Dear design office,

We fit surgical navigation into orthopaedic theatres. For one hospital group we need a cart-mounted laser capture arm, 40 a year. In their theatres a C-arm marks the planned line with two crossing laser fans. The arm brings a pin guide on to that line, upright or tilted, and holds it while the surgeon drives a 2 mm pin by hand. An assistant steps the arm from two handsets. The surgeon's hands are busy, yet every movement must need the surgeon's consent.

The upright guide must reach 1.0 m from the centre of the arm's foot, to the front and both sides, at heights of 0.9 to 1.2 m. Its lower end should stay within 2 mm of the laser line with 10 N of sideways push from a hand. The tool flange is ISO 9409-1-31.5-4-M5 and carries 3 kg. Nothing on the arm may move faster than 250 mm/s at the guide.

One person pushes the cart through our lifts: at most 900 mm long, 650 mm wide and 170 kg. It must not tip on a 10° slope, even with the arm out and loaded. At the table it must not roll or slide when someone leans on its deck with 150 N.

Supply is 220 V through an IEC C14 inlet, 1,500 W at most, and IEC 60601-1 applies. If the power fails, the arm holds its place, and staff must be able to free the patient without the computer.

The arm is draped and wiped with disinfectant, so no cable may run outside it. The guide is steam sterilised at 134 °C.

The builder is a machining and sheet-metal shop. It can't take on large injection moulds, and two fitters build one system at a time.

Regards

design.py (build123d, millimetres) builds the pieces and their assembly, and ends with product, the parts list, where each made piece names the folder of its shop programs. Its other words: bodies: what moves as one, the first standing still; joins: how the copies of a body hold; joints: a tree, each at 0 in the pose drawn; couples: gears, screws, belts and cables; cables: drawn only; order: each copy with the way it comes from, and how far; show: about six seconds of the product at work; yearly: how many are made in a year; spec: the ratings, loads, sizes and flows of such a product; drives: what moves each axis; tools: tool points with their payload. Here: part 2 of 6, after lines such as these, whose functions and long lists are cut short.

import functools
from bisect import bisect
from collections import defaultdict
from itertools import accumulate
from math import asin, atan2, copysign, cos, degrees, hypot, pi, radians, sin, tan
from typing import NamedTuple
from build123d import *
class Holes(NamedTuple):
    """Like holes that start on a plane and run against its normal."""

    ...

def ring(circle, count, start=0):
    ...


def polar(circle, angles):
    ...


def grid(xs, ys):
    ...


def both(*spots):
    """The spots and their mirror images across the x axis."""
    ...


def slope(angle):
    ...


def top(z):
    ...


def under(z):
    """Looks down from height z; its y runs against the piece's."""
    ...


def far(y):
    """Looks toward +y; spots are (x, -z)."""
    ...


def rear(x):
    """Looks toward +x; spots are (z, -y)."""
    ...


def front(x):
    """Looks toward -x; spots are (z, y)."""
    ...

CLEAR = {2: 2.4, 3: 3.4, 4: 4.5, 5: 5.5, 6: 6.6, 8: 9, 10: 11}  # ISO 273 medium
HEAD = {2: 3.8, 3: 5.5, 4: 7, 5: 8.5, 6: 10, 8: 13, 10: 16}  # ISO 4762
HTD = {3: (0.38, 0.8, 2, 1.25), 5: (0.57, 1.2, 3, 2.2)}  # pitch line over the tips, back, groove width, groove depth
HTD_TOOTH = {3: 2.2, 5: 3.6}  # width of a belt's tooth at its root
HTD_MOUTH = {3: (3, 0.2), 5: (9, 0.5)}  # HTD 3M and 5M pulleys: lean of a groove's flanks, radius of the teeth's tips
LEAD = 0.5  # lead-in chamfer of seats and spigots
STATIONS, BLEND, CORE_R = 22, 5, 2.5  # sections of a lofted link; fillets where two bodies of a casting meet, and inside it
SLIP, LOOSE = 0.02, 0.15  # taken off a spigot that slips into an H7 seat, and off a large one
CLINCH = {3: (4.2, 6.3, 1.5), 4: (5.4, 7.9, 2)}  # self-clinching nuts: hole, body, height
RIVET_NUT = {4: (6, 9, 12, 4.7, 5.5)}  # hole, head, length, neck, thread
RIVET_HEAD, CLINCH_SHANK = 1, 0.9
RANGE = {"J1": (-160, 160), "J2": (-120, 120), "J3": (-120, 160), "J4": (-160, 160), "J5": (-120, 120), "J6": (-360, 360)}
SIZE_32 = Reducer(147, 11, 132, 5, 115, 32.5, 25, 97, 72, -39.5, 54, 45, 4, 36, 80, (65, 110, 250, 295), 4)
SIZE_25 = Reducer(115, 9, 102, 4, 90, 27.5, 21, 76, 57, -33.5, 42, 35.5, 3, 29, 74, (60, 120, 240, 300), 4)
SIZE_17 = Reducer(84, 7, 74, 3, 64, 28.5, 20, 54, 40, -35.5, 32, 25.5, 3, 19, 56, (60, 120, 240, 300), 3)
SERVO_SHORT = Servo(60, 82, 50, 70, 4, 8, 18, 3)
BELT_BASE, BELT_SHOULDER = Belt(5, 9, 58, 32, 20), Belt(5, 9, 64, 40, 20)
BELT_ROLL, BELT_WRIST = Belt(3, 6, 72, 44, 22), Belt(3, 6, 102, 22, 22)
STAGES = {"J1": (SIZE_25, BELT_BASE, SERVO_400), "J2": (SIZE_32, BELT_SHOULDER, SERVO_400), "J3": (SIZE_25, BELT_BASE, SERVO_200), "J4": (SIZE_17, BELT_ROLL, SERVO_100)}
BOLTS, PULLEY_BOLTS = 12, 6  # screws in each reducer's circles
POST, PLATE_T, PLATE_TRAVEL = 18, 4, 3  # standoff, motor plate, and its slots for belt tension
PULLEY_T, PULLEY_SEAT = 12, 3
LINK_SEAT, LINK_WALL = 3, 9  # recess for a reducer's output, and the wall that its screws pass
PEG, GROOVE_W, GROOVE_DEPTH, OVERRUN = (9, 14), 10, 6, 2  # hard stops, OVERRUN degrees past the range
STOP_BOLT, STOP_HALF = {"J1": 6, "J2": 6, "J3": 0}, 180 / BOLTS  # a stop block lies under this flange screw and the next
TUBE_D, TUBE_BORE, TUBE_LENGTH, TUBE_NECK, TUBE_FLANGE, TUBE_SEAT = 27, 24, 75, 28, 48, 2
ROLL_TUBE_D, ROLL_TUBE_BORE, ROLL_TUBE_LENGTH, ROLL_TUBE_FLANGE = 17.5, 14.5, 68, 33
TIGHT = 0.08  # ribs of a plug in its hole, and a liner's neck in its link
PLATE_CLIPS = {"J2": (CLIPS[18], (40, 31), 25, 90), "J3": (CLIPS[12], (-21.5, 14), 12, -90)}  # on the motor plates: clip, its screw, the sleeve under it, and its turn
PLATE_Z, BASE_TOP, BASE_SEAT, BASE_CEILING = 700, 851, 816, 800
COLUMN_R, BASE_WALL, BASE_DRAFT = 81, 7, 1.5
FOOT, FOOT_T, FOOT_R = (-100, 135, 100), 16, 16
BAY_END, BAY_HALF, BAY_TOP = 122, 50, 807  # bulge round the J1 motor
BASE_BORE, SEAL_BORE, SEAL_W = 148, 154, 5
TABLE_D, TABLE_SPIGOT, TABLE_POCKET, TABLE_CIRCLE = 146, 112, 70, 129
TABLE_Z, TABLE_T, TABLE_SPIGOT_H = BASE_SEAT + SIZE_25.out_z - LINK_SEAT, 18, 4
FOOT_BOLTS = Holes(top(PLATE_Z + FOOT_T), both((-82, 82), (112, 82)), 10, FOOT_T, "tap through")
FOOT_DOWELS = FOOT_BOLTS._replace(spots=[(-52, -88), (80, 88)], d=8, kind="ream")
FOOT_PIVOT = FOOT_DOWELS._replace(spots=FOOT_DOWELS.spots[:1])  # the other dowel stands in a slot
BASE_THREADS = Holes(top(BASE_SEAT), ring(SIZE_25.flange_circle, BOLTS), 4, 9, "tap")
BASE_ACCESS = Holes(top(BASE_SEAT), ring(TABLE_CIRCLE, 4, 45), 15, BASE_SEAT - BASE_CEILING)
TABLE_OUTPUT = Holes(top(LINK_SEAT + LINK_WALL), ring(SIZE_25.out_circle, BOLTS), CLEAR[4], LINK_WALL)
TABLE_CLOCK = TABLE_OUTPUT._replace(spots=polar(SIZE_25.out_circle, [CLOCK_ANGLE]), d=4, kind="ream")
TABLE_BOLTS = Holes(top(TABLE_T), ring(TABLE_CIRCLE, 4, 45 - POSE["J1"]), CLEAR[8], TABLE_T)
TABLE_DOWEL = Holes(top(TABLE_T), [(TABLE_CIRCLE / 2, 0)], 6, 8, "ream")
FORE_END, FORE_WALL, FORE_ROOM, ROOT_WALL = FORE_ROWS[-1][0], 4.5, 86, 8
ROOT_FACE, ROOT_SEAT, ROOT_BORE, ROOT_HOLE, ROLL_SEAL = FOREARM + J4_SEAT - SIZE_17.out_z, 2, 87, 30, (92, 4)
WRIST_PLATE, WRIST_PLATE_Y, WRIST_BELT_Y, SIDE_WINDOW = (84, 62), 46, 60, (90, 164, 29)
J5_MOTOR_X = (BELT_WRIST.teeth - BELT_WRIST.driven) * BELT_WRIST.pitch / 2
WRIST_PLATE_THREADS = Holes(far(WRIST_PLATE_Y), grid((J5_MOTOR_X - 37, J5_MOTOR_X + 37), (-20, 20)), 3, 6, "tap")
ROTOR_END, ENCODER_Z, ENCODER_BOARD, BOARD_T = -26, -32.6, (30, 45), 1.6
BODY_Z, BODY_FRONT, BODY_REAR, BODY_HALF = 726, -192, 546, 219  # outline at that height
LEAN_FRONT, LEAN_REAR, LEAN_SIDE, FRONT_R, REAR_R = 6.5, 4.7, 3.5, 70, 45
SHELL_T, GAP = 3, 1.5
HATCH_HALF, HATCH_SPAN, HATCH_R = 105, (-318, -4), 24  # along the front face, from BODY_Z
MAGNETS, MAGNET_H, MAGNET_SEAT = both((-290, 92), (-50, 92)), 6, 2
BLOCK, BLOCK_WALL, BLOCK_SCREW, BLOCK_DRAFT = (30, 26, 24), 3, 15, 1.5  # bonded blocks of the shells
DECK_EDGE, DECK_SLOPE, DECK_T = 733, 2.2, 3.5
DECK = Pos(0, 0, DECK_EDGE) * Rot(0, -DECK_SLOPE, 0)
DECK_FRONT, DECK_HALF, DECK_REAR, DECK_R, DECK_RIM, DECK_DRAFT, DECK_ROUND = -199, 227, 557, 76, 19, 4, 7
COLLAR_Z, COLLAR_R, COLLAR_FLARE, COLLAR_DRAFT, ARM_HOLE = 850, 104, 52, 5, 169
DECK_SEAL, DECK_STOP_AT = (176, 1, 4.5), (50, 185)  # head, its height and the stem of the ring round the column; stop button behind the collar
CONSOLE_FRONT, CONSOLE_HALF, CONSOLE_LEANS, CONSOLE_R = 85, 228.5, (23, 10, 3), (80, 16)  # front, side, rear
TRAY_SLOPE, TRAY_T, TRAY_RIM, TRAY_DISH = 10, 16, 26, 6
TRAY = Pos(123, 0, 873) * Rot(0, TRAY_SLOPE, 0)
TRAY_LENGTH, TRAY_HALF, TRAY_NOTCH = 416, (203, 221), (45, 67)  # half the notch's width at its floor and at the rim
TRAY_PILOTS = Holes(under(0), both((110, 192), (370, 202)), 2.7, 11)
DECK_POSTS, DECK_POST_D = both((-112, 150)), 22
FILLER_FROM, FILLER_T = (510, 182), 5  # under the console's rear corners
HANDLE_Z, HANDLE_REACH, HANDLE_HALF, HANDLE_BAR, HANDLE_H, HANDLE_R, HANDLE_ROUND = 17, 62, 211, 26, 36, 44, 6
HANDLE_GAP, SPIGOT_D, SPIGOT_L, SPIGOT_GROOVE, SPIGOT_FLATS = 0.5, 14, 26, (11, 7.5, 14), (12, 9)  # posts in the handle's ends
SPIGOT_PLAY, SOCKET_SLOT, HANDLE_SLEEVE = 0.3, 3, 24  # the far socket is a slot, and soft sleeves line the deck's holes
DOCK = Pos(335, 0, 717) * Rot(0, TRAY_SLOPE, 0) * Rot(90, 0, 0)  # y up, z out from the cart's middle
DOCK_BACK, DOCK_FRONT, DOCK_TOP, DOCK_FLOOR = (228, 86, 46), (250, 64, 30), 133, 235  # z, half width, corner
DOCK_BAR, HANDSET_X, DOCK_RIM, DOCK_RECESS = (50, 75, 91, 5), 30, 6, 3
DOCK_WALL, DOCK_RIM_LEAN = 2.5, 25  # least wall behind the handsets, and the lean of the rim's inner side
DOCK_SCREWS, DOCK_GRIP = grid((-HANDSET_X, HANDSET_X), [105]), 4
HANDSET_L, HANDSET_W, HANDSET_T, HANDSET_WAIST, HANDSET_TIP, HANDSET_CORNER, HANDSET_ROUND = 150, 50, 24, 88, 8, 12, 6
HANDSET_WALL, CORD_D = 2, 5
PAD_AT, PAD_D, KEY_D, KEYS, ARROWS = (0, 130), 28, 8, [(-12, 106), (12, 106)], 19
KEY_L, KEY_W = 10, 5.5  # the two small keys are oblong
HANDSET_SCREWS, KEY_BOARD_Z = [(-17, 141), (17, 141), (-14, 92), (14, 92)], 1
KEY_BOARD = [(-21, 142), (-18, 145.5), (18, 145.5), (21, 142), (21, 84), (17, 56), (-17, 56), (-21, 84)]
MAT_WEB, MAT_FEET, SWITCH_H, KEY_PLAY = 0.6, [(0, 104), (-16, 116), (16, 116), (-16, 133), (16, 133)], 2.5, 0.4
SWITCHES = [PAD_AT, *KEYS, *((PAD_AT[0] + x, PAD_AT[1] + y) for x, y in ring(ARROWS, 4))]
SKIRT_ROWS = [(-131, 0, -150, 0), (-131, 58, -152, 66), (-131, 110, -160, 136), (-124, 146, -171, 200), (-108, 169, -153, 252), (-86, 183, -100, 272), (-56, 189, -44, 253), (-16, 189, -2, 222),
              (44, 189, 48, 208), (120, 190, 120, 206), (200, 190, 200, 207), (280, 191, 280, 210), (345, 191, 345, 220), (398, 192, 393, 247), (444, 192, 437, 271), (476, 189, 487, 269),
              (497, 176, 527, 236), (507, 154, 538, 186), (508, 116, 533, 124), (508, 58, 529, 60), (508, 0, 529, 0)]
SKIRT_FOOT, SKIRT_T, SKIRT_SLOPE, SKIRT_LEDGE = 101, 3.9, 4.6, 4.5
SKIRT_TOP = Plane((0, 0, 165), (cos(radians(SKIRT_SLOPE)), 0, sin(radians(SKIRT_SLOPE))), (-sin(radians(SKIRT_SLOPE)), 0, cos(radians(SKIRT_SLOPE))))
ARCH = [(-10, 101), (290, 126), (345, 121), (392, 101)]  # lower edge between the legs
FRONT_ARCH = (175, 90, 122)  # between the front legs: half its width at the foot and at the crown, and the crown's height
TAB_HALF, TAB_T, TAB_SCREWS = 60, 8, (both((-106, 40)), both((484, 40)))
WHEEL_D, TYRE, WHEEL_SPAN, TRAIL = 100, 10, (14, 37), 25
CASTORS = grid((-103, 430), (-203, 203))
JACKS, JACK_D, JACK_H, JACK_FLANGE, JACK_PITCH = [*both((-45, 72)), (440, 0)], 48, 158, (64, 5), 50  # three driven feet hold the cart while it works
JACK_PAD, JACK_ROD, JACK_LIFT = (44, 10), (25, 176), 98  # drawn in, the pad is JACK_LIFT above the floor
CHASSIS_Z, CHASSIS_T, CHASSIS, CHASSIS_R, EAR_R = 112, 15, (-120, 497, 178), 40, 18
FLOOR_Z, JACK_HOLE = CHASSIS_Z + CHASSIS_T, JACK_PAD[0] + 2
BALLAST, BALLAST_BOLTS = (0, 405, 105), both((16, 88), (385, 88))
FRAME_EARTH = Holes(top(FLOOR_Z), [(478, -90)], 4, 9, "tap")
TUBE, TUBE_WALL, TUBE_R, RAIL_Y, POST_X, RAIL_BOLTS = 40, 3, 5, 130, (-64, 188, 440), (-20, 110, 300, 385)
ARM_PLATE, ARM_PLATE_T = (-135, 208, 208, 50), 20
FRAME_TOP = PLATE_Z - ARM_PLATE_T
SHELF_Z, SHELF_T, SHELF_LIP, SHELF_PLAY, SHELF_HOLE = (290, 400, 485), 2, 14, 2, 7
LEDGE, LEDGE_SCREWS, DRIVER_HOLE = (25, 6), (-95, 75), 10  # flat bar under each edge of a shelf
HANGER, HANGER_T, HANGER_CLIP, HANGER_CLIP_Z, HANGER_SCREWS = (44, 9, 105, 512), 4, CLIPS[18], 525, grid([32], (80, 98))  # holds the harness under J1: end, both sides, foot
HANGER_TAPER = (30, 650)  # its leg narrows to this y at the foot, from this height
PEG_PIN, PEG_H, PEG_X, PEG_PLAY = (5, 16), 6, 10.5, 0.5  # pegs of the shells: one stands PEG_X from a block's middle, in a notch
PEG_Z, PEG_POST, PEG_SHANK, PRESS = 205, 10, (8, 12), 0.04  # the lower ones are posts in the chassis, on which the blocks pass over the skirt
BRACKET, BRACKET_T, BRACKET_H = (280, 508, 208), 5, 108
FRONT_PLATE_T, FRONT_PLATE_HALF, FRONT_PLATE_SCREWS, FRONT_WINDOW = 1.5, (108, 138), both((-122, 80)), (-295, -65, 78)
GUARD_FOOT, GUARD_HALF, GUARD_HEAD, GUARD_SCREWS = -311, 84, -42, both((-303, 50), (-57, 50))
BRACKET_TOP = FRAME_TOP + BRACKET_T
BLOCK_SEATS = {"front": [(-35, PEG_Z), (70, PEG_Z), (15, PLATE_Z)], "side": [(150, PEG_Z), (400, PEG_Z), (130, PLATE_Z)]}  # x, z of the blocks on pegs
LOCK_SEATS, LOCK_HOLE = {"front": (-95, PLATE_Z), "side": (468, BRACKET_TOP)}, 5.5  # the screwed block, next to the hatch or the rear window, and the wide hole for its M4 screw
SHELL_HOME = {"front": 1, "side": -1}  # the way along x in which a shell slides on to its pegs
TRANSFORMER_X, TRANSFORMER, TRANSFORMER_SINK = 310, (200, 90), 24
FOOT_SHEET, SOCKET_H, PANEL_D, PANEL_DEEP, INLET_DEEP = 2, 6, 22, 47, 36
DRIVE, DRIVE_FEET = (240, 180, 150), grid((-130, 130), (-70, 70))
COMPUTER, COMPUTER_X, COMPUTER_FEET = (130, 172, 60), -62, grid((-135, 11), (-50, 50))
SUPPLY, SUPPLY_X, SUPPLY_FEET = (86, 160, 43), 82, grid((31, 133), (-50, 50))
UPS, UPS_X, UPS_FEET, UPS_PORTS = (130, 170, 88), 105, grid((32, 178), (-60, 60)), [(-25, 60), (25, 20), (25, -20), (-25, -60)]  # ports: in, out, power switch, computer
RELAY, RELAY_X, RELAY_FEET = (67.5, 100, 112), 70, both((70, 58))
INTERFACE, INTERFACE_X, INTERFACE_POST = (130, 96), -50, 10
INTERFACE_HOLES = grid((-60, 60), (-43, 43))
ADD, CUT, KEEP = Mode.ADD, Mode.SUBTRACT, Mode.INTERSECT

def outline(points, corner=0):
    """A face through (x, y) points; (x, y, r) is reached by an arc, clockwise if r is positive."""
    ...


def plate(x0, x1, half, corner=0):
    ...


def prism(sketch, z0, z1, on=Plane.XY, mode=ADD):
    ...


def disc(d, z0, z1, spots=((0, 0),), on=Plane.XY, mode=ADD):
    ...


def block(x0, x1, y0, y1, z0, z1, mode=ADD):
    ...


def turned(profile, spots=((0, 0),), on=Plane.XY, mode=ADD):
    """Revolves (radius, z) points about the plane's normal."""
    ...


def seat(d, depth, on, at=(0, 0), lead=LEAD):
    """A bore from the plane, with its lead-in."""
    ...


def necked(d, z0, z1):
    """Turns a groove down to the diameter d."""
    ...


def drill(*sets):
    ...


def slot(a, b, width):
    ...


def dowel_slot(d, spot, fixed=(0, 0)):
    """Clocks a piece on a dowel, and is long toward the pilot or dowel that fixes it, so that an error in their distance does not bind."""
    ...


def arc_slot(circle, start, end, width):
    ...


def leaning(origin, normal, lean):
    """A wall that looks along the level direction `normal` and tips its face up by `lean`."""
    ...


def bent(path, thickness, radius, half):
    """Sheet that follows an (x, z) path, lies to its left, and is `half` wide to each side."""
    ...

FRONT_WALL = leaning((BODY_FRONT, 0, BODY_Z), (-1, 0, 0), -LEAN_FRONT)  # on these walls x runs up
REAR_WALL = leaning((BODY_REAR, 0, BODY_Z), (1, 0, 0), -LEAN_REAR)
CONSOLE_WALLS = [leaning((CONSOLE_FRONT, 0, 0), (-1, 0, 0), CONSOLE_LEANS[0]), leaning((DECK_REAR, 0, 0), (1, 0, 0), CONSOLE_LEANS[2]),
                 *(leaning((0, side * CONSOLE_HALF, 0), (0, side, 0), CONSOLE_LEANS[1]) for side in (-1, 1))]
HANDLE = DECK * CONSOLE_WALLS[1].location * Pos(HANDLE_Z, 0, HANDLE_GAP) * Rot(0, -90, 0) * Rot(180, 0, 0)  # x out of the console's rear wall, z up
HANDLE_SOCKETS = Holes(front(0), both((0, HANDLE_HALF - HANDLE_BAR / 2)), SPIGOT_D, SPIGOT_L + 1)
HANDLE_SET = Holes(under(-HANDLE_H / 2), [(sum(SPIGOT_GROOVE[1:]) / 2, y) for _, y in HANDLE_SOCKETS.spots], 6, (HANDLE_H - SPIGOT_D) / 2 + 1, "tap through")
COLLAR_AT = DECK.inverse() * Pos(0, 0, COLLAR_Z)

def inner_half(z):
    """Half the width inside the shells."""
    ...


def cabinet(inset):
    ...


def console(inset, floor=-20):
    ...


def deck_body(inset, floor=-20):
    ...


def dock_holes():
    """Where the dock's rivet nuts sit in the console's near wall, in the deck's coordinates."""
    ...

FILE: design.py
def deck_holes():
    roof, handle = Plane(DECK.inverse() * TRAY), Plane(DECK.inverse() * HANDLE * rear(0).location)
    return [Holes(roof, TRAY_PILOTS.spots, 4, DECK_T + 1), dock_holes(), Holes(handle, HANDLE_SOCKETS.spots, HANDLE_SLEEVE, DECK_T + 2),
            Holes(top(DECK_RIM), [DECK_STOP_AT], PANEL_D + 0.3, DECK_T + 1)]


def make_deck():
    with BuildPart() as part:
        add(deck_body(0))
        add(deck_body(DECK_T, -25), mode=CUT)
        split(bisect_by=Plane.XY)
        disc(ARM_HOLE, 0, 200, [(COLLAR_AT.position.X, 0)], mode=CUT)
        drill(*deck_holes())
    return part.part


def make_deck_post():
    with BuildPart() as part:
        disc(DECK_POST_D, 0, 60)
        split(bisect_by=Plane(Pos(-DECK_POSTS[0][0], 0, -PLATE_Z) * DECK).offset(DECK_RIM - DECK_T), keep=Keep.BOTTOM)
        drill(Holes(under(0), [(0, 0)], 6, 8), Holes(under(0), [(0, 0)], CLEAR[5], 16))
    return part.part


def corner_filler(side):
    """Keeps fingers out of the gap between the console's tight corner and the shell's wide one."""
    rim = (DECK.inverse() * cabinet(0)).faces().sort_by(Axis.Z)[-1]
    with BuildPart() as part:
        block(FILLER_FROM[0], DECK_REAR, *sorted((side * FILLER_FROM[1], side * CONSOLE_HALF)), 0, FILLER_T)
        add(console(DECK_T, -25), mode=Mode.INTERSECT)
        extrude(rim, 2 * GAP + FILLER_T, dir=(0, 0, 1), mode=CUT)
    return part.part


def make_near_corner_filler():
    return corner_filler(-1)


def make_far_corner_filler():
    return corner_filler(1)


def tray_outline(inset=0):
    (nose, tail), (nose_r, tail_r) = TRAY_HALF, CONSOLE_R
    corners = [(inset, inset - nose), (TRAY_LENGTH - inset, inset - tail), (TRAY_LENGTH - inset, tail - inset), (inset, nose - inset)]
    return outline(corners, [nose_r - inset, tail_r, tail_r, nose_r - inset])


def tray_notch():
    """Across the front rim, as (y, z); the tray is wiped out through it."""
    (floor, mouth), low, high = TRAY_NOTCH, TRAY_T - TRAY_DISH, TRAY_T + TRAY_DISH
    return outline([(floor - 2 * mouth, high), (-floor, low), (floor, low), (2 * mouth - floor, high)], [0, 20, 20, 0])


def make_tray():
    with BuildPart() as part:
        prism(tray_outline(), 0, TRAY_T)
        fillet(part.edges().group_by(Axis.Z)[-1], 2)
        prism(tray_outline(TRAY_RIM), TRAY_T - TRAY_DISH, TRAY_T, mode=CUT)
        prism(tray_notch(), -1, TRAY_RIM, Plane.YZ, CUT)
        drill(TRAY_PILOTS)
    return part.part


def handle_outline(past=0):
    inner, reach = HANDLE_HALF - HANDLE_BAR, HANDLE_REACH - HANDLE_BAR
    points = [(-past, -HANDLE_HALF), (HANDLE_REACH, -HANDLE_HALF), (HANDLE_REACH, HANDLE_HALF), (-past, HANDLE_HALF), (-past, inner), (reach, inner), (reach, -inner), (-past, -inner)]
    return outline(points, [0, HANDLE_R, HANDLE_R, 0, 0, HANDLE_R - HANDLE_BAR, HANDLE_R - HANDLE_BAR, 0])


def handle_slot():
    """The far socket takes up the error in the posts' pitch."""
    z, y = HANDLE_SOCKETS.spots[0]
    return slot((z, y - SOCKET_SLOT / 2), (z, y + SOCKET_SLOT / 2), SPIGOT_D)


def make_handle():
    with BuildPart() as part:
        prism(handle_outline(), -HANDLE_H / 2, HANDLE_H / 2)
        fillet([e for k in (0, -1) for e in part.edges().group_by(Axis.Z)[k] if e.center().X > 1], HANDLE_ROUND)
        drill(HANDLE_SOCKETS, HANDLE_SET)
        prism(handle_slot(), -HANDLE_SOCKETS.depth, 0, HANDLE_SOCKETS.on, CUT)
    return part.part


HANDLE_LEAN = DECK_SLOPE + CONSOLE_LEANS[2]
BRACKET_FACE = leaning((BRACKET[1], 0, FRAME_TOP), (1, 0, 0), HANDLE_LEAN)
SPACER_L = round(BRACKET_FACE.to_local_coords(HANDLE.position).Z, 1)
SPACER_D, SPACER_THREAD, SPACER_RELIEF, WELD_NUT = 20, 10, (7.8, 2.5), (19, 8)
SPACER_STUD, SPACER_END, SPIGOT_R = BRACKET_T + WELD_NUT[1] + 2, SPACER_L + SPIGOT_L, (SPIGOT_D - SPIGOT_PLAY) / 2
HANDLE_SPACER = [(0, -SPACER_STUD), (SPACER_THREAD / 2 - 1, -SPACER_STUD), (SPACER_THREAD / 2, 1 - SPACER_STUD), (SPACER_THREAD / 2, 0), (SPACER_D / 2, 0), (SPACER_D / 2, SPACER_L - LEAD),
                 (SPACER_D / 2 - LEAD, SPACER_L), (SPIGOT_R, SPACER_L), (SPIGOT_R, SPACER_END - LEAD), (SPIGOT_R - LEAD, SPACER_END), (0, SPACER_END)]


def make_handle_spacer():
    """Screws from outside through the deck into the bracket; the handle slides on its spigot."""
    (neck, relief), (root, start, end), (across, length) = SPACER_RELIEF, SPIGOT_GROOVE, SPIGOT_FLATS
    with BuildPart() as part:
        turned(HANDLE_SPACER)
        for d, z0, z1 in ((neck, -relief, 0), (root, SPACER_L + start, SPACER_L + end)):  # thread relief, and groove for the set screw
            necked(d, z0, z1)
        for side in (-1, 1):  # spanner flats
            block(*sorted((side * across / 2, side * SPACER_D)), -SPACER_D, SPACER_D, SPACER_END - length, SPACER_END, CUT)
    return part.part


# ---- Dock and handsets

def handset_outline(inset=0, length=HANDSET_L):
    half, tip, corner = HANDSET_W / 2 - inset, HANDSET_TIP - inset, HANDSET_CORNER - inset
    run, narrow = HANDSET_WAIST - HANDSET_TIP, HANDSET_W / 2 - HANDSET_TIP
    sweep = (run**2 + narrow**2) / (2 * narrow)  # from the flank's centre to the tip's
    x, y = tip * (sweep - narrow) / sweep, HANDSET_TIP - tip * run / sweep
    flank, end = sweep + tip, length - inset
    return outline([(x, y, -tip), (half, HANDSET_WAIST, -flank), (half, end - corner), (half - corner, end, -corner), (corner - half, end), (-half, end - corner, -corner), (-half, HANDSET_WAIST), (-x, y, -flank)])


def dock_outline(z, half, corner):
    return (top(z) * outline([(-half, DOCK_TOP), (-half, -4), (half, -4), (half, DOCK_TOP)], [0, corner, corner, 0])).face()


def dock_recess():
    """The shallow hollow below the bar, inside a rim that leans outward and so ends blunt."""
    (z, half, corner), face, lean = DOCK_BACK, DOCK_FRONT[0], slope(DOCK_RIM_LEAN)
    rim = lambda at: Pos(0, DOCK_RIM + (face - at) * lean) * dock_outline(at, half - DOCK_RIM + (at - z - DOCK_RIM) * lean, corner - DOCK_RIM)
    with BuildPart() as part:
        loft([rim(z), rim(face + 1)], ruled=True)
        block(-half, half, DOCK_BAR[1], 2 * DOCK_TOP, z, DOCK_FRONT[0] + 1, CUT)
        loft([Pos(0, 0, -DOCK_RECESS) * dock_outline(*section) for section in (DOCK_BACK, DOCK_FRONT)], ruled=True, mode=CUT)
    return part.part


def make_dock():
    reach, low, high, thick = DOCK_BAR
    bar_z, wide = DOCK_FLOOR + HANDSET_T + 0.6, 2 * DOCK_BACK[1]
    with BuildPart() as behind:  # the back lies on the console's wall, and runs on flat where it hangs free
        block(-wide, wide, -DOCK_TOP, 2 * DOCK_TOP, 0, DOCK_FLOOR - DOCK_WALL)
        split(bisect_by=Plane(DOCK.inverse() * DECK * CONSOLE_WALLS[2].location), keep=Keep.BOTTOM)
    with BuildPart() as part:
        loft([dock_outline(200, *DOCK_BACK[1:]), dock_outline(*DOCK_BACK), dock_outline(*DOCK_FRONT)], ruled=True)
        add(behind.part, mode=CUT)
        prism(tray_outline(-0.5), 0, TRAY_T + 2, Plane(DOCK.inverse() * TRAY), CUT)
        add(dock_recess(), mode=CUT)
        block(-HANDSET_X, HANDSET_X, low, high, DOCK_FLOOR, bar_z)
        for x in (-HANDSET_X, HANDSET_X):
            prism(Pos(x, 0) * handset_outline(), DOCK_FLOOR, bar_z, mode=CUT)  # the handset seats on its taper
            block(x - HANDSET_W / 2 - 0.5, x + HANDSET_W / 2 + 0.5, HANDSET_WAIST - 8, HANDSET_L, DOCK_FLOOR, bar_z, CUT)
            prism(Pos(x, 0) * plate(-CORD_D / 2 - 0.5, CORD_D / 2 + 0.5, 2 * HANDSET_TIP), DOCK_FLOOR + HANDSET_T / 2 - CORD_D, bar_z, mode=CUT)
        prism(Pos(0, (low + high) / 2) * plate(-reach, reach, (high - low) / 2, 3), bar_z, bar_z + thick)
        holes = dock_holes()
        wall, room = Plane(DOCK.inverse() * DECK * holes.on.location), RIVET_NUT[4][1] + 1
        for d, z0, z1 in ((room, -1, RIVET_HEAD), (CLEAR[4], 0, DOCK_GRIP), (room, DOCK_GRIP, DOCK_GRIP + HANDSET_T)):  # rivet nut's head, screw, screw's head
            disc(d, z0, z1, holes.spots, wall, CUT)
    return part.part


def handset_half(side):
    """The front (1) or back (-1) half, hollow, with the cord's hole at the tip."""
    with BuildPart() as room:
        prism(handset_outline(HANDSET_WALL), HANDSET_WALL - HANDSET_T / 2, HANDSET_T / 2 - HANDSET_WALL)
        fillet(room.edges().group_by(Axis.Z)[0] + room.edges().group_by(Axis.Z)[-1], HANDSET_ROUND - HANDSET_WALL)
        block(-HANDSET_W, HANDSET_W, 16, 19, -HANDSET_T, HANDSET_T, CUT)  # rib that grips the cord
    with BuildPart() as part:
        prism(handset_outline(), -HANDSET_T / 2, HANDSET_T / 2)
        fillet(part.edges().group_by(Axis.Z)[0] + part.edges().group_by(Axis.Z)[-1], HANDSET_ROUND)
        add(room.part, mode=CUT)
        disc(CORD_D + 0.2, -1, 15, on=far(0), mode=CUT)
        disc(CORD_D - 0.6, 15, 20, on=far(0), mode=CUT)
        split(bisect_by=Plane.XY, keep=Keep.TOP if side > 0 else Keep.BOTTOM)
    return part.part


def key_outlines(grow):
    return [slot((x - (KEY_L - KEY_W) / 2, y), (x + (KEY_L - KEY_W) / 2, y), KEY_W + grow) for x, y in KEYS]


def make_handset_front():
    with BuildPart() as part:
        add(handset_half(1))
        disc(6, KEY_BOARD_Z + BOARD_T, HANDSET_T / 2 - 1.5, HANDSET_SCREWS)
        drill(Holes(under(KEY_BOARD_Z + BOARD_T), [(x, -y) for x, y in HANDSET_SCREWS], 1.7, 7.2))
        disc(PAD_D + 0.6, KEY_BOARD_Z, HANDSET_T, [PAD_AT], mode=CUT)
        for key in key_outlines(0.6):
            prism(key, KEY_BOARD_Z, HANDSET_T, mode=CUT)
    return part.part


def make_handset_back():
    with BuildPart() as part:
        add(handset_half(-1))
        disc(7, 1.5 - HANDSET_T / 2, KEY_BOARD_Z, HANDSET_SCREWS)
        drill(Holes(under(-HANDSET_T / 2), [(x, -y) for x, y in HANDSET_SCREWS], 2.5, HANDSET_T, sink=(4.8, HANDSET_T / 2 + KEY_BOARD_Z - 1.6)))
    return part.part


MAT_H = HANDSET_T / 2 - HANDSET_WALL - KEY_BOARD_Z - BOARD_T


def make_keymat():
    """Silicone keys on a thin web, each with a plunger over its switch."""
    face, web, tip = MAT_H + HANDSET_WALL + 1.2, MAT_H - MAT_WEB, SWITCH_H + KEY_PLAY
    with BuildPart() as part:
        prism(outline([(-18, 99), (18, 99), (18, 135), (9, 144), (-9, 144), (-18, 135)], 2), web, MAT_H)
        turned([(0, MAT_H), (PAD_D / 2 - 0.2, MAT_H), (PAD_D / 2 - 0.3, face - 0.6), (PAD_D / 2 - 0.9, face), (0, face)], [PAD_AT])
        for key in key_outlines(-0.4):
            extrude(top(MAT_H) * key, face - MAT_H, taper=3)
        turned([(KEY_D / 2 - 0.3, face), (KEY_D / 2, MAT_H), (KEY_D / 2 + 1.5, MAT_H), (KEY_D / 2 + 1.8, face)], [PAD_AT], mode=CUT)  # frees the middle key
        turned([(0, tip), (1.7, tip), (2, web), (0, web)], SWITCHES)
        turned([(0, 0), (1.2, 0), (1.5, web), (0, web)], MAT_FEET)
    return part.part


def make_handset_board():
    with BuildPart() as part:
        prism(outline(KEY_BOARD), 0, BOARD_T)
        disc(2.4, 0, BOARD_T, HANDSET_SCREWS, mode=CUT)
    return part.part


# ---- Skirt and castors

def skirt_point(row, s, inset):
    """A point of the skirt's flank, s running from 0 at the ledge to 1 at the foot, moved in by inset."""
    def flank(k, t):
        x0, y0, x1, y1 = SKIRT_LOOP[k % len(SKIRT_LOOP)]
        out = Vector(x1 - x0, y1 - y0)
        edge = Vector(x0, y0) + out.normalized() * SKIRT_LEDGE
        high = SKIRT_TOP.origin.Z + edge.X * slope(SKIRT_SLOPE)
        return edge + (Vector(x1, y1) - edge) * t + Vector(0, 0, high - (high - SKIRT_FOOT) * (0.4 * t + 0.6 * t * t))
    normal = (flank(row + 1, s) - flank(row - 1, s)).cross(flank(row, s + 0.01) - flank(row, s - 0.01)).normalized()
    return flank(row, s) + normal * copysign(inset, -normal.Z)


SKIRT_LOOP = SKIRT_ROWS + [(x0, -y0, x1, -y1) for x0, y0, x1, y1 in SKIRT_ROWS[-2:0:-1]]


@functools.cache
def skirt_body(inset):
    rows, wires = range(len(SKIRT_LOOP)), []
    for s in (-0.25, 0, 0.25, 0.5, 0.75, 1, 1.25):
        points = [skirt_point(k, s, inset) for k in rows]
        loop = Edge.make_spline(points, periodic=True, parameters=list(range(len(points) + 1)))
        ends = [0, *(loop.param_at_point(p) for p in points[4::4]), 1]
        wires.append(Wire([loop.trim(a, b) for a, b in zip(ends, ends[1:])]))
    flank = Shell.make_loft(wires)
    with BuildPart() as part:
        block(-400, 800, -400, 400, SKIRT_FOOT - 12, 400)
        split(bisect_by=SKIRT_TOP.offset(-inset), keep=Keep.BOTTOM)
        add(min(part.part.solid().split(flank, Keep.ALL), key=lambda s: s.bounding_box().size.X), mode=Mode.REPLACE)
        fillet(min(part.faces(), key=lambda f: (f.normal_at() - SKIRT_TOP.z_dir).length).edges(), 2 if inset else SKIRT_T + 1)
    return part.part


def skirt_opening():
    """The inside of the cabinet, where it stands over the skirt's ledge."""
    def corner(wall, lean, way):
        z = SKIRT_TOP.origin.Z + (wall.origin.X - way * (BODY_Z - SKIRT_TOP.origin.Z) * slope(lean)) * slope(SKIRT_SLOPE)
        return wall.origin.X - way * (SHELL_T + (BODY_Z - z) * slope(lean)), inner_half(z)
    (x0, y0), (x1, y1) = corner(FRONT_WALL, LEAN_FRONT, -1), corner(REAR_WALL, LEAN_REAR, 1)
    return outline([(x0, -y0), (x1, -y1), (x1, y1), (x0, y0)], [radius - SHELL_T for radius in (FRONT_R, REAR_R, REAR_R, FRONT_R)])


def arch():
    return outline([(ARCH[0][0], SKIRT_FOOT - 10), *ARCH, (ARCH[-1][0], SKIRT_FOOT - 10)], [0, 0, 200, 90, 0, 0])


ARCH_FACE = leaning((SKIRT_ROWS[0][2], 0, FRONT_ARCH[2]), (-1, 0, 0), -SKIRT_SLOPE)


def front_arch():
    foot, crown, high = FRONT_ARCH
    drop = 1.5 * (SKIRT_FOOT - high)
    reach = crown + 1.5 * (foot - crown)
    return outline([(drop, -reach), (0, -crown), (0, crown), (drop, reach)], [0, 150, 150, 0])


def make_skirt():
    with BuildPart() as part:
        add(skirt_body(0))
        add(skirt_body(SKIRT_T), mode=CUT)
        split(bisect_by=top(SKIRT_FOOT))
        prism(skirt_opening(), FLOOR_Z, BODY_Z, mode=CUT)
        prism(arch(), -400, 400, Plane.XZ, CUT)
        prism(front_arch(), -20, 30, ARCH_FACE, CUT)
    return part.part


def skirt_tab(screws, way):
    """Bonded inside the skirt, and screwed to the chassis."""
    x = screws[0][0]
    with BuildPart() as part:
        prism(plate(*sorted((x - 9 * way, x + 70 * way)), TAB_HALF, 4), FLOOR_Z, FLOOR_Z + TAB_T)
        add(skirt_body(SKIRT_T), mode=KEEP)
        drill(Holes(top(FLOOR_Z + TAB_T), screws, CLEAR[5], TAB_T))
    return part.part


def make_front_skirt_tab():
    return skirt_tab(TAB_SCREWS[0], -1)


def make_rear_skirt_tab():
    return skirt_tab(TAB_SCREWS[1], 1)


def make_castor_stem():
    with BuildPart() as part:
        turned([(0, 70), (7, 70), (7, CHASSIS_Z - 4), (15, CHASSIS_Z - 4), (15, CHASSIS_Z), (6, CHASSIS_Z), (6, FLOOR_Z - 2), (5, FLOOR_Z - 1), (0, FLOOR_Z - 1)])
    return part.part


def make_castor_fork():
    axle, half = [(TRAIL, WHEEL_D / 2)], WHEEL_SPAN[0] - 1
    with BuildPart() as part:
        disc(WHEEL_D - 8, -half, half, axle, Plane.XZ)
        disc(2 * half - 1, 60, CHASSIS_Z - 4.1)
        disc(32, WHEEL_D + 1, CHASSIS_Z - 4.1)
        disc(14.1, 69.9, CHASSIS_Z, mode=CUT)
        disc(10.1, -half, half, axle, Plane.XZ, CUT)
    return part.part


def make_castor_wheels():
    """Both wheels on their axle, which runs along z."""
    (inside, outside), r = WHEEL_SPAN, WHEEL_D / 2 - TYRE
    with BuildPart() as part:
        turned([(0, 0), (5, 0), (5, inside - 0.9), (10, inside - 0.9), (10, inside), (r, inside), (r, outside - 1.5), (r - 3, outside - 0.5), (0, outside + 1.5, -343)])
        mirror(about=Plane.XY)
    return part.part


def make_castor_tyre():
    (inside, outside), r = WHEEL_SPAN, WHEEL_D / 2
    with BuildPart() as part:
        turned([(r - TYRE, inside), (r - 4, inside), (r, inside + 4, -4), (r, outside - 4), (r - 4, outside, -4), (r - TYRE, outside)])
    return part.part


JACK_HOLES = Holes(top(JACK_FLANGE[1]), grid(*[(-JACK_PITCH / 2, JACK_PITCH / 2)] * 2), CLEAR[5], JACK_FLANGE[1])


def make_jack_body():
    """Motor, screw and guide of a floor foot; z = 0 lies on the chassis."""
    side, thick = JACK_FLANGE
    with BuildPart() as part:
        prism(plate(-side / 2, side / 2, side / 2, 6), 0, thick)
        rod(JACK_D, 0, JACK_H, 2)
        rod(JACK_PAD[0], -CHASSIS_T - 2, 1)
        disc(JACK_ROD[0] + 0.2, -CHASSIS_T - 2, JACK_H - 10, mode=CUT)
        drill(JACK_HOLES)
    return part.part


def make_jack_foot():
    with BuildPart() as part:
        rod(JACK_PAD[0], 0, JACK_PAD[1], 2)
        rod(JACK_ROD[0], 1, JACK_ROD[1])
    return part.part


# ---- Frame

def peg_spots(level):
    return both(*((x + SHELL_HOME[end] * PEG_X, inner_half(z) - BLOCK_SCREW) for end, seats in BLOCK_SEATS.items() for x, z in seats if z == level))


def lock_spots(end):
    x, z = LOCK_SEATS[end]
    return both((x, inner_half(z + RIVET_HEAD) - BLOCK_SCREW))


JACK_SCREWS = [(x + u, y + v) for x, y in JACKS for u, v in JACK_HOLES.spots]
PEG_HOLES = Holes(top(FLOOR_Z), peg_spots(PEG_Z), PEG_SHANK[0], CHASSIS_T, "ream")
CHASSIS_HOLES = [Holes(top(FLOOR_Z), spots, d, CHASSIS_T, "tap through") for d, spots in
                 ((12, CASTORS), (8, grid(RAIL_BOLTS, (-RAIL_Y, RAIL_Y)) + BALLAST_BOLTS), (5, JACK_SCREWS + TAB_SCREWS[0] + TAB_SCREWS[1]))] + [FRAME_EARTH, PEG_HOLES]
UPS_THREADS = Holes(top(CHASSIS_T), UPS_FEET, 4, 8, "tap")
BALLAST_THREAD = Holes(top(CHASSIS_T), [(TRANSFORMER_X, 0)], 8, CHASSIS_T, "tap through")


def chassis_outline():
    (x0, x1, half), (nose, tail), reach = CHASSIS, (CASTORS[0][0], CASTORS[-1][0]), CASTORS[-1][1] + EAR_R
    side = [(x0, reach), (nose + EAR_R, reach), (nose + 3 * EAR_R, half), (tail - 2 * EAR_R, half), (tail - EAR_R, reach), (tail + EAR_R, reach), (tail + 2 * EAR_R, half), (x1, half)]
    corners = [EAR_R - 2, EAR_R - 2, CHASSIS_R, CHASSIS_R, EAR_R - 2, EAR_R - 2, 8, 20]
    return outline([(x, -y) for x, y in side] + side[::-1], corners + corners[::-1])


def make_chassis():
    with BuildPart() as part:
        prism(chassis_outline(), CHASSIS_Z, FLOOR_Z)
        disc(JACK_HOLE, CHASSIS_Z, FLOOR_Z, JACKS, mode=CUT)
        drill(*CHASSIS_HOLES)
    return part.part


PEG_TOP, PEG_FIT, PEG_R = PEG_Z - FLOOR_Z, (PEG_SHANK[0] + PRESS) / 2, PEG_PIN[0] / 2
SHELL_PEG = [(0, -PEG_SHANK[1]), (PEG_FIT - LEAD, -PEG_SHANK[1]), (PEG_FIT, LEAD - PEG_SHANK[1]), (PEG_FIT, 0), (PEG_POST / 2, 0), (PEG_POST / 2, PEG_TOP - LEAD), (PEG_POST / 2 - LEAD, PEG_TOP),
             (PEG_R, PEG_TOP), (PEG_R, PEG_TOP + PEG_H - LEAD), (PEG_R - LEAD, PEG_TOP + PEG_H), (0, PEG_TOP + PEG_H)]


@functools.cache
def make_shell_peg():
    with BuildPart() as part:
        turned(SHELL_PEG)
    return part.part

BALLAST_HOLES = Holes(top(CHASSIS_T), BALLAST_BOLTS, CLEAR[8], CHASSIS_T)


def make_ballast():
    with BuildPart() as part:
        prism(plate(*BALLAST, 10), 0, CHASSIS_T)
        drill(BALLAST_HOLES, BALLAST_THREAD, UPS_THREADS)
    return part.part


def tube(x0, x1):
    prism(plate(-TUBE / 2, TUBE / 2, TUBE / 2, TUBE_R), x0, x1, Plane.YZ)
    prism(plate(TUBE_WALL - TUBE / 2, TUBE / 2 - TUBE_WALL, TUBE / 2 - TUBE_WALL, TUBE_R - TUBE_WALL), x0, x1, Plane.YZ, CUT)


RAIL_ENDS, POST_L, CROSS_L = (POST_X[0] - TUBE / 2, POST_X[2] + TUBE / 2), FRAME_TOP - FLOOR_Z - 2 * TUBE, 2 * RAIL_Y - TUBE
RAIL_HOLES = [Holes(under(-TUBE / 2), grid(RAIL_BOLTS, [0]), CLEAR[8], TUBE_WALL + 1), Holes(top(TUBE / 2), grid(RAIL_BOLTS, [0]), 15, TUBE_WALL + 1)]
VENT = Holes(top(TUBE / 2), [(CROSS_L / 2, 0)], 5, TUBE_WALL + 1)


def make_rail():
    with BuildPart() as part:
        tube(*RAIL_ENDS)
        drill(*RAIL_HOLES)
    return part.part


def make_post():
    with BuildPart() as part:
        tube(0, POST_L)
        drill(VENT)
    return part.part


def make_cross_rail():
    with BuildPart() as part:
        tube(0, CROSS_L)
        drill(VENT)
    return part.part


ARM_PLATE_HOLES = [Holes(top(PLATE_Z), spots, d, ARM_PLATE_T, kind) for d, spots, kind in (
    (CLEAR[10], FOOT_BOLTS.spots, "drill"), (8, FOOT_DOWELS.spots, "ream"), (8, grid(RAIL_BOLTS[:2], (-RAIL_Y, RAIL_Y)), "tap through"),
    (PEG_PIN[0], peg_spots(PLATE_Z), "ream"), (LOCK_HOLE, lock_spots("front"), "drill"),
    (5, FRONT_PLATE_SCREWS + HANGER_SCREWS, "tap through"), (CLEAR[5], DECK_POSTS, "drill"), (DRIVER_HOLE, TAB_SCREWS[0], "drill"),
    (PANEL_D, [DECK_STOP_AT], "drill"))]  # the last for the stop button's lead
DECK_STOP = DECK * Pos(*DECK_STOP_AT, DECK_RIM)


def keyhole(inset):
    """Plan of the base with its motor bay."""
    with BuildSketch() as sketch:
        Circle(COLUMN_R - inset)
        add(plate(0, BAY_END - inset, BAY_HALF - inset, 16 - inset))
        fillet([v for v in sketch.vertices() if abs(abs(v.Y) - BAY_HALF + inset) < 0.01 and v.X < COLUMN_R], 14 + inset)
    return sketch.sketch


def make_arm_plate():
    with BuildPart() as part:
        prism(plate(*ARM_PLATE[:3], [ARM_PLATE[3], 10, 10, ARM_PLATE[3]]), FRAME_TOP, PLATE_Z)
        prism(keyhole(BASE_WALL - 1), FRAME_TOP, PLATE_Z, mode=CUT)
        drill(*ARM_PLATE_HOLES)
    return part.part


HANGER_X = HANGER_CLIP.d / 2 + HANGER_CLIP.thick
HANGER_THREAD = Holes(front(HANGER_X), [(HANGER_CLIP_Z, HANGER_CLIP.reach)], HANGER_CLIP.screw, HANGER_T, "tap through")


def make_harness_hanger():
    """Under the arm plate; its clip takes the harness's weight and J1's twist off the drive's plugs."""
    end, y0, y1, foot = HANGER
    with BuildPart() as strip:
        bent([(end, FRAME_TOP), (HANGER_X, FRAME_TOP), (HANGER_X, foot)], HANGER_T, HANGER_T, (y1 - y0) / 2)
    with BuildPart() as part:
        add(Pos(0, (y0 + y1) / 2) * strip.part)
        prism(outline([(foot, HANGER_TAPER[0]), (HANGER_TAPER[1], y1), (foot, y1)]), -HANGER_T, 0, HANGER_THREAD.on, CUT)
        disc(CLEAR[5], FRAME_TOP - HANGER_T, FRAME_TOP, HANGER_SCREWS, mode=CUT)
        drill(HANGER_THREAD)
    return part.part


SHELF_HALF, LEDGE_Y = ((POST_X[1] - POST_X[0] + TUBE) / 2, RAIL_Y - TUBE / 2 - SHELF_PLAY), RAIL_Y - TUBE / 2 - LEDGE[0] / 2
BOARD_FEET = [(x + INTERFACE_X, y) for x, y in INTERFACE_HOLES]
LEDGE_THREADS = Holes(top(0), grid(LEDGE_SCREWS, [0]), 5, LEDGE[1], "tap through")
LEDGE_WAYS = Holes(top(0), [(-x, 0) for x in LEDGE_SCREWS], DRIVER_HOLE, LEDGE[1])


def make_ledge():
    """The top pair is welded in end for end, so that a driver passes through it to the screws of the pair below."""
    with BuildPart() as part:
        prism(plate(-SHELF_HALF[0], SHELF_HALF[0], LEDGE[0] / 2), -LEDGE[1], 0)
        drill(LEDGE_THREADS, LEDGE_WAYS)
    return part.part


def make_shelf():
    length, half = SHELF_HALF
    with BuildPart() as strip:
        bent([(-half, SHELF_LIP), (-half, -SHELF_T), (half, -SHELF_T), (half, SHELF_LIP)], SHELF_T, SHELF_T, length)
    with BuildPart() as part:
        add(strip.part, rotation=(0, 0, 90))
        disc(SHELF_HOLE, -SHELF_T, 0, both(*((way * x, LEDGE_Y) for way, x in grid((-1, 1), LEDGE_SCREWS))), mode=CUT)
        disc(CLINCH[4][0], -SHELF_T, 0, DRIVE_FEET + COMPUTER_FEET + SUPPLY_FEET + RELAY_FEET, mode=CUT)
        disc(CLINCH[3][0], -SHELF_T, 0, BOARD_FEET, mode=CUT)
    return part.part


BRACKET_BOLTS = grid(RAIL_BOLTS[2:], (-RAIL_Y, RAIL_Y))
HANDLE_HOLES = [(BRACKET_FACE.to_local_coords(HANDLE.position).X, y) for _, y in HANDLE_SOCKETS.spots]


def make_handle_bracket():
    x0, x1, half = BRACKET
    with BuildPart() as part:
        bent([(x0, FRAME_TOP), (x1, FRAME_TOP), (x1 - BRACKET_H * slope(HANDLE_LEAN), FRAME_TOP + BRACKET_H)], BRACKET_T, BRACKET_T, half + 2)
        prism(plate(x0 + 30, x1 - 32, 90, 12), FRAME_TOP, PLATE_Z, mode=CUT)
        disc(CLEAR[8], FRAME_TOP, PLATE_Z, BRACKET_BOLTS, mode=CUT)
        disc(CLEAR[SPACER_THREAD], -BRACKET_T, 0, HANDLE_HOLES, BRACKET_FACE, CUT)
        disc(LOCK_HOLE, FRAME_TOP, BRACKET_TOP, lock_spots("side"), mode=CUT)
    return part.part


FRONT_FACE = FRONT_WALL.offset(MAGNET_SEAT - MAGNET_H - SHELL_T)
GUARD_NUTS = Holes(FRONT_FACE, GUARD_SCREWS, CLINCH[3][0], FRONT_PLATE_T)


def make_front_plate():
    """Stands behind the front shells, and holds the guard and the hatch's magnets."""
    wall, low, high = FRONT_FACE, FLOOR_Z + TAB_T, PLATE_Z + FRONT_PLATE_T
    at = lambda z: (wall.origin.X + (wall.origin.Z - z) * slope(LEAN_FRONT), z)
    with BuildPart() as part:
        bent([(FRONT_PLATE_SCREWS[0][0] + 10, high), at(high), at(low), (TAB_SCREWS[0][0][0] + 9, low)], FRONT_PLATE_T, FRONT_PLATE_T, FRONT_PLATE_HALF[1])
        for side in (-1, 1):  # narrower toward the foot, as the cabinet is
            notch = [(low - 1, FRONT_PLATE_HALF[0]), (low + 30, FRONT_PLATE_HALF[0]), (high - 30, FRONT_PLATE_HALF[1]), (low - 1, FRONT_PLATE_HALF[1])]
            prism(outline([(z, side * y) for z, y in notch]), 0, 300, front(0), CUT)
        prism(plate(*FRONT_WINDOW, 12), -5, 5, wall, CUT)
        disc(CLEAR[5], low - 1, low + 5, TAB_SCREWS[0], mode=CUT)
        disc(CLEAR[5], PLATE_Z - 1, high + 1, FRONT_PLATE_SCREWS, mode=CUT)
        drill(GUARD_NUTS)
    return part.part


def make_guard():
    """Behind the hatch, so that it takes a tool to reach the mains and the J1 belt."""
    with BuildPart() as part:
        prism(plate(GUARD_FOOT, HATCH_SPAN[1], GUARD_HALF, 8), 0, FRONT_PLATE_T)
        prism(plate(GUARD_HEAD, HATCH_SPAN[1], HATCH_HALF, 2), 0, FRONT_PLATE_T)  # shuts the slot under the deck
        disc(CLEAR[3], 0, FRONT_PLATE_T, GUARD_SCREWS, mode=CUT)
    return part.part


def make_interface_board():
    with BuildPart() as part:
        prism(plate(-INTERFACE[0] / 2, INTERFACE[0] / 2, INTERFACE[1] / 2), 0, BOARD_T)
        disc(3.2, 0, BOARD_T, INTERFACE_HOLES, mode=CUT)
    return part.part


# ---- Belt stages

def pitch_radius(belt, teeth):
    return teeth * belt.pitch / (2 * pi)


def centres(belt):
    """Distance between the pulleys at which the belt closes."""
    r1, r2 = pitch_radius(belt, belt.driven), pitch_radius(belt, belt.driving)
    span = belt.teeth * belt.pitch / 2 - pi * (r1 + r2) / 2
    for _ in range(8):
        a = asin((r1 - r2) / span)
        span = (belt.teeth * belt.pitch - r1 * (pi + 2 * a) - r2 * (pi - 2 * a)) / (2 * cos(a))
    return round(span, 2)


def on_belt(belt, s, out):
    """The point s along the belt, clockwise from the top of the driven pulley, and `out` outside the pitch line."""
    r1, r2, span = pitch_radius(belt, belt.driven), pitch_radius(belt, belt.driving), centres(belt)
    a = asin((r1 - r2) / span)
    run, wrap = span * cos(a), r2 * (pi - 2 * a)
    if s < run:
        return (r1 + out) * sin(a) + s * cos(a), (r1 + out) * cos(a) - s * sin(a)
    if s < run + wrap:
        t = pi / 2 - a - (s - run) / r2
        return span + (r2 + out) * cos(t), (r2 + out) * sin(t)
    if s < 2 * run + wrap:
        s -= run + wrap
        return span + (r2 + out) * sin(a) - s * cos(a), -(r2 + out) * cos(a) - s * sin(a)
    t = a - pi / 2 - (s - 2 * run - wrap) / r1
    return (r1 + out) * cos(t), (r1 + out) * sin(t)


def phases(belt):
    """Angles of the driven and the motor's pulley at which their grooves take the belt's teeth."""
    teeth = [on_belt(belt, (k + 0.5) * belt.pitch, 0) for k in range(belt.teeth)]
    (x1, y1), (x2, y2) = min(teeth), max(teeth)
    return degrees(atan2(y1, x1)) % (360 / belt.driven), degrees(atan2(y2, x2 - centres(belt))) % (360 / belt.driving)


def make_belt(belt):
    over, back, width, depth = HTD[belt.pitch]
    root = HTD_TOOTH[belt.pitch]
    tooth = [(-root / 2, 0), (-0.25 * width, 0.84 * depth), (0.25 * width, 0.84 * depth), (root / 2, 0)]
    inside = [on_belt(belt, (k + 0.5) * belt.pitch + u, -over - h) for k in range(belt.teeth) for u, h in tooth]
    r1, r2, span = pitch_radius(belt, belt.driven) + back, pitch_radius(belt, belt.driving) + back, centres(belt)
    a = asin((r1 - r2) / span)
    (x1, y1), (x2, y2) = (r1 * sin(a), r1 * cos(a)), (span + r2 * sin(a), r2 * cos(a))
    rim = outline([(x1, y1, r1), (x2, y2), (span + r2, 0, r2), (x2, -y2, r2), (x1, -y1), (-r1, 0, r1)]).face().outer_wire()
    with BuildPart() as part:
        prism(Face(rim, [Wire.make_polygon(inside)]), -belt.width / 2, belt.width / 2)
    return part.part


def tip_radius(belt, teeth):
    return round(pitch_radius(belt, teeth) - HTD[belt.pitch][0], 2)


def flank_foot(belt, teeth):
    """Where the round root of the groove on +x meets its flank."""
    (width, depth), lean = HTD[belt.pitch][2:], radians(HTD_MOUTH[belt.pitch][0])
    return tip_radius(belt, teeth) - depth + width / 2 * (1 - sin(lean)), width / 2 * cos(lean)


def toothed(belt, teeth):
    """Outline of an HTD pulley."""
    (width, depth), (lean, tip) = HTD[belt.pitch][2:], HTD_MOUTH[belt.pitch]
    r, (x, y) = tip_radius(belt, teeth), flank_foot(belt, teeth)
    mouth = y + width * slope(lean)
    groove = outline([(r - depth, 0, width / 2), (x, y, width / 2), (x + width, mouth), (x + width, -mouth), (x, -y)])
    with BuildSketch() as sketch:
        Circle(r)
        with PolarLocations(0, teeth):
            add(groove, mode=CUT)
        fillet(sketch.vertices().group_by(SortBy.DISTANCE)[-1], tip)
    return sketch.sketch


def grooves(belt, teeth, z0, z1):
    wheel = toothed(belt, teeth)
    with BuildSketch() as gaps:
        Circle(pitch_radius(belt, teeth))
        add(wheel, mode=CUT)
    prism(gaps.sketch, z0, z1, mode=CUT)


def pulley_blank(unit, belt):
    r, bore, pilot, t = tip_radius(belt, belt.driven), unit.bore / 2, unit.in_d / 2, PULLEY_T - PULLEY_SEAT
    neck = [(r, 0.5), (pilot + 2, 0.5), (pilot + 2, PULLEY_SEAT)] if belt.pitch < 5 else [(r, PULLEY_SEAT - 0.3), (r - 0.3, PULLEY_SEAT)]  # fine teeth are short, for their cutter
    return [(bore, 0), (bore, -t), (r - 0.3, -t), (r, 0.3 - t), *neck, (pilot + 0.3, PULLEY_SEAT), (pilot, PULLEY_SEAT - 0.3), (pilot, 0)]


def pulley_holes(unit):
    return Holes(under(PULLEY_SEAT - PULLEY_T), ring(unit.in_circle, PULLEY_BOLTS), CLEAR[unit.in_screw], PULLEY_T - PULLEY_SEAT)


def hollow_pulley(unit, belt):
    """Sits on a reducer's input end, which is at z = 0."""
    with BuildPart() as part:
        turned(pulley_blank(unit, belt))
        grooves(belt, belt.driven, -PULLEY_T, PULLEY_T)
        drill(pulley_holes(unit))
    return part.part


def make_base_pulley():
    return hollow_pulley(SIZE_25, BELT_BASE)


def make_shoulder_pulley():
    return hollow_pulley(SIZE_32, BELT_SHOULDER)


def make_roll_pulley():
    return hollow_pulley(SIZE_17, BELT_ROLL)


def motor_threads(servo, x):
    return Holes(top(PLATE_T), [(x + u, v) for u, v in ring(servo.circle, 4, 45)], servo.screw, PLATE_T, "tap through")


def clip_thread(joint):
    clip, at, *_ = PLATE_CLIPS[joint]
    return Holes(top(PLATE_T), [at], clip.screw, PLATE_T, "tap through")


def motor_plate(joint):
    unit, belt, servo = STAGES[joint]
    span, posts, half = centres(belt), polar(unit.post_circle, unit.post_angles), servo.square / 2
    edge = CLEAR[unit.post_screw] / 2 + 3.3
    wide, tail = max(y for _, y in posts) + edge, min(x for x, _ in posts) - edge - PLATE_TRAVEL / 2
    side = [(tail, wide), (max(x for x, _ in posts) + edge, wide), (span - half + 4, half + 0.5), (span + half + 0.5, half + 0.5)]
    with BuildPart() as part:
        prism(outline([(x, -y) for x, y in side] + side[::-1], [5, 5, 0, 5, 5, 0, 5, 5]), 0, PLATE_T)
        mouth = unit.in_circle / 2 + HEAD[unit.in_screw] / 2 + 2.5
        prism(slot((2 * tail, 0), (0, 0), 2 * mouth), 0, PLATE_T, mode=CUT)  # clears the pulley's screws and the cables
        if joint == "J3":  # lug for the harness's clip
            x, y = PLATE_CLIPS[joint][1]
            prism(slot((x, y), (x, mouth + 2), 2 * (x - tail)), 0, PLATE_T)
        if joint in PLATE_CLIPS:
            drill(clip_thread(joint))
        disc(servo.pilot + 0.3, 0, PLATE_T, [(span, 0)], mode=CUT)
        for x, y in posts:
            prism(slot((x - PLATE_TRAVEL / 2, y), (x + PLATE_TRAVEL / 2, y), CLEAR[unit.post_screw]), 0, PLATE_T, mode=CUT)
        drill(motor_threads(servo, span))
    return part.part


def make_base_motor_plate():
    return motor_plate("J3")  # J1 has the same plate


def make_shoulder_motor_plate():
    return motor_plate("J2")


def make_roll_motor_plate():
    return motor_plate("J4")


def make_wrist_motor_plate():
    with BuildPart() as part:
        prism(plate(-WRIST_PLATE[0] / 2 - 1.5, WRIST_PLATE[0] / 2 + 1.5, WRIST_PLATE[1] / 2, 5), 0, PLATE_T)
        disc(SERVO_SHORT.pilot + 0.3, 0, PLATE_T, mode=CUT)
        for x, y in WRIST_PLATE_THREADS.spots:
            prism(slot((x - J5_MOTOR_X - 1, y), (x - J5_MOTOR_X + 1, y), CLEAR[3]), 0, PLATE_T, mode=CUT)
        drill(motor_threads(SERVO_SHORT, 0))
    return part.part


def tube_profile(d, bore, length, neck, wall, flange):
    """Lines a spinning bore. Its neck is pressed into the link, and its flange comes to lie on the reducer's output at z = 0."""
    neck_r, flange_r, flange_t = (neck + TIGHT) / 2, flange / 2 - 0.2, TUBE_SEAT - 0.1
    return [(bore / 2, wall - 0.8), (bore / 2, -length), (d / 2 - LEAD, -length), (d / 2, LEAD - length), (d / 2, 0), (flange_r, 0), (flange_r, flange_t),
            (neck_r, flange_t), (neck_r, wall - LEAD), (neck_r - LEAD, wall), (bore / 2 + 0.8, wall)]


CABLE_TUBE = tube_profile(TUBE_D, TUBE_BORE, TUBE_LENGTH, TUBE_NECK, LINK_WALL + 1, TUBE_FLANGE)
ROLL_TUBE = tube_profile(ROLL_TUBE_D, ROLL_TUBE_BORE, ROLL_TUBE_LENGTH, ROOT_HOLE, ROOT_WALL + 1, ROLL_TUBE_FLANGE)


def make_cable_tube():
    with BuildPart() as part:
        turned(CABLE_TUBE)
    return part.part


def make_roll_tube():
    with BuildPart() as part:
        turned(ROLL_TUBE)
    return part.part


# ---- Base and shoulder

def base_body(inset, z0, z1, bay_top):
    """Column and motor bay, drafted from the foot."""
    grow = lambda z: (BASE_TOP - z) * slope(BASE_DRAFT)
    with BuildPart() as part:
        turned([(0, z0), (COLUMN_R - inset + grow(z0), z0), (COLUMN_R - inset + grow(z1), z1), (0, z1)])
        loft([top(z) * plate(0, BAY_END - inset + grow(z) - 2, BAY_HALF - inset + grow(z) - 2, 16 - inset + grow(z)) for z in (z0, bay_top)], ruled=True)
        if not inset:
            fillet(part.edges(Select.NEW), CORE_R)
    return part.part


def base_outside(stock=0):
    with BuildPart() as part:
        add(base_body(0, PLATE_Z + 1, BASE_TOP + stock, BAY_TOP))
        loft([top(PLATE_Z + z) * plate(FOOT[0] + (lean := z * slope(2)), FOOT[1] - lean, FOOT[2] - lean, FOOT_R) for z in (-stock, FOOT_T)], ruled=True)
        fillet(part.edges(Select.NEW), BLEND)
    return part.part


def base_room(floor):
    with BuildPart() as part:
        add(base_body(BASE_WALL, floor, BASE_CEILING, BASE_CEILING))
        fillet(part.edges().group_by(Axis.Z)[-1], CORE_R)
    return part.part


def foot_slot():
    return dowel_slot(FOOT_DOWELS.d, FOOT_DOWELS.spots[1], *FOOT_PIVOT.spots)


def make_base():
    with BuildPart() as part:
        add(base_outside())
        add(base_room(PLATE_Z - 5), mode=CUT)
        seat(SEAL_BORE, SEAL_W, top(BASE_TOP))
        disc(BASE_BORE, BASE_SEAT, BASE_TOP, mode=CUT)
        seat(SIZE_25.body, BASE_SEAT - BASE_CEILING + 1, top(BASE_SEAT))
        prism(foot_slot(), PLATE_Z, PLATE_Z + FOOT_T, mode=CUT)
        drill(FOOT_BOLTS, FOOT_PIVOT, BASE_THREADS, BASE_ACCESS)
    return part.part


def peg_half(unit):
    """Half the angle between the middles of a stop peg's round ends."""
    return degrees((PEG[1] - PEG[0]) / unit.flange_circle)


def stop_groove(joint):
    """Arc in a link in which the peg of the stop block runs; angles are the link's own."""
    (low, high), unit = RANGE[joint], STAGES[joint][0]
    start, end = {"J1": (180 - high, 180 - low), "J2": (-high, -low), "J3": (low + 180, high + 180)}[joint]
    past = OVERRUN + peg_half(unit)
    return arc_slot(unit.flange_circle, start + STOP_HALF - past, end + STOP_HALF + past, GROOVE_W)


def stop_plan(unit):
    """Foot, peg and screw holes of a stop block on a reducer's flange, and its height."""
    circle, high = unit.flange_circle, unit.out_z - LINK_SEAT - unit.flange_t + GROOVE_DEPTH - 1
    holes = Holes(top(unit.screw), polar(circle, (-STOP_HALF, STOP_HALF)), CLEAR[unit.screw], unit.screw)
    return arc_slot(circle, -STOP_HALF, STOP_HALF, HEAD[unit.screw] + 3), arc_slot(circle, -peg_half(unit), peg_half(unit), PEG[0]), holes, high


def stop_block(unit):
    foot, peg, holes, high = stop_plan(unit)
    with BuildPart() as part:
        prism(foot, 0, holes.depth)
        prism(peg, holes.depth, high)
        drill(holes)
    return part.part


def make_small_stop_block():
    return stop_block(SIZE_25)


def make_large_stop_block():
    return stop_block(SIZE_32)


TABLE = [(TUBE_NECK / 2, LINK_SEAT + TUBE_SEAT + LEAD), (TUBE_NECK / 2 + LEAD, LINK_SEAT + TUBE_SEAT), (TUBE_FLANGE / 2, LINK_SEAT + TUBE_SEAT), (TUBE_FLANGE / 2, LINK_SEAT), (SIZE_25.out_d / 2, LINK_SEAT), (SIZE_25.out_d / 2, LEAD), (SIZE_25.out_d / 2 + LEAD, 0), (TABLE_D / 2 - 1, 0), (TABLE_D / 2, 1), (TABLE_D / 2, TABLE_T - 0.6), (TABLE_D / 2 - 0.6, TABLE_T),
         ((TABLE_SPIGOT - LOOSE) / 2, TABLE_T), ((TABLE_SPIGOT - LOOSE) / 2, TABLE_T + TABLE_SPIGOT_H - LEAD), (TABLE_SPIGOT / 2 - LEAD, TABLE_T + TABLE_SPIGOT_H), (TABLE_POCKET / 2, TABLE_T + TABLE_SPIGOT_H),
         (TABLE_POCKET / 2, LINK_SEAT + LINK_WALL), (TUBE_NECK / 2 + LEAD, LINK_SEAT + LINK_WALL), (TUBE_NECK / 2, LINK_SEAT + LINK_WALL - LEAD)]


def table_slot():
    return dowel_slot(TABLE_CLOCK.d, *TABLE_CLOCK.spots)


def make_turntable():
    with BuildPart() as part:
        turned(TABLE)
        prism(stop_groove("J1"), 0, GROOVE_DEPTH, mode=CUT)
        prism(table_slot(), -LINK_WALL, 0, TABLE_CLOCK.on, CUT)
        drill(TABLE_OUTPUT, TABLE_BOLTS, TABLE_DOWEL)
    return part.part
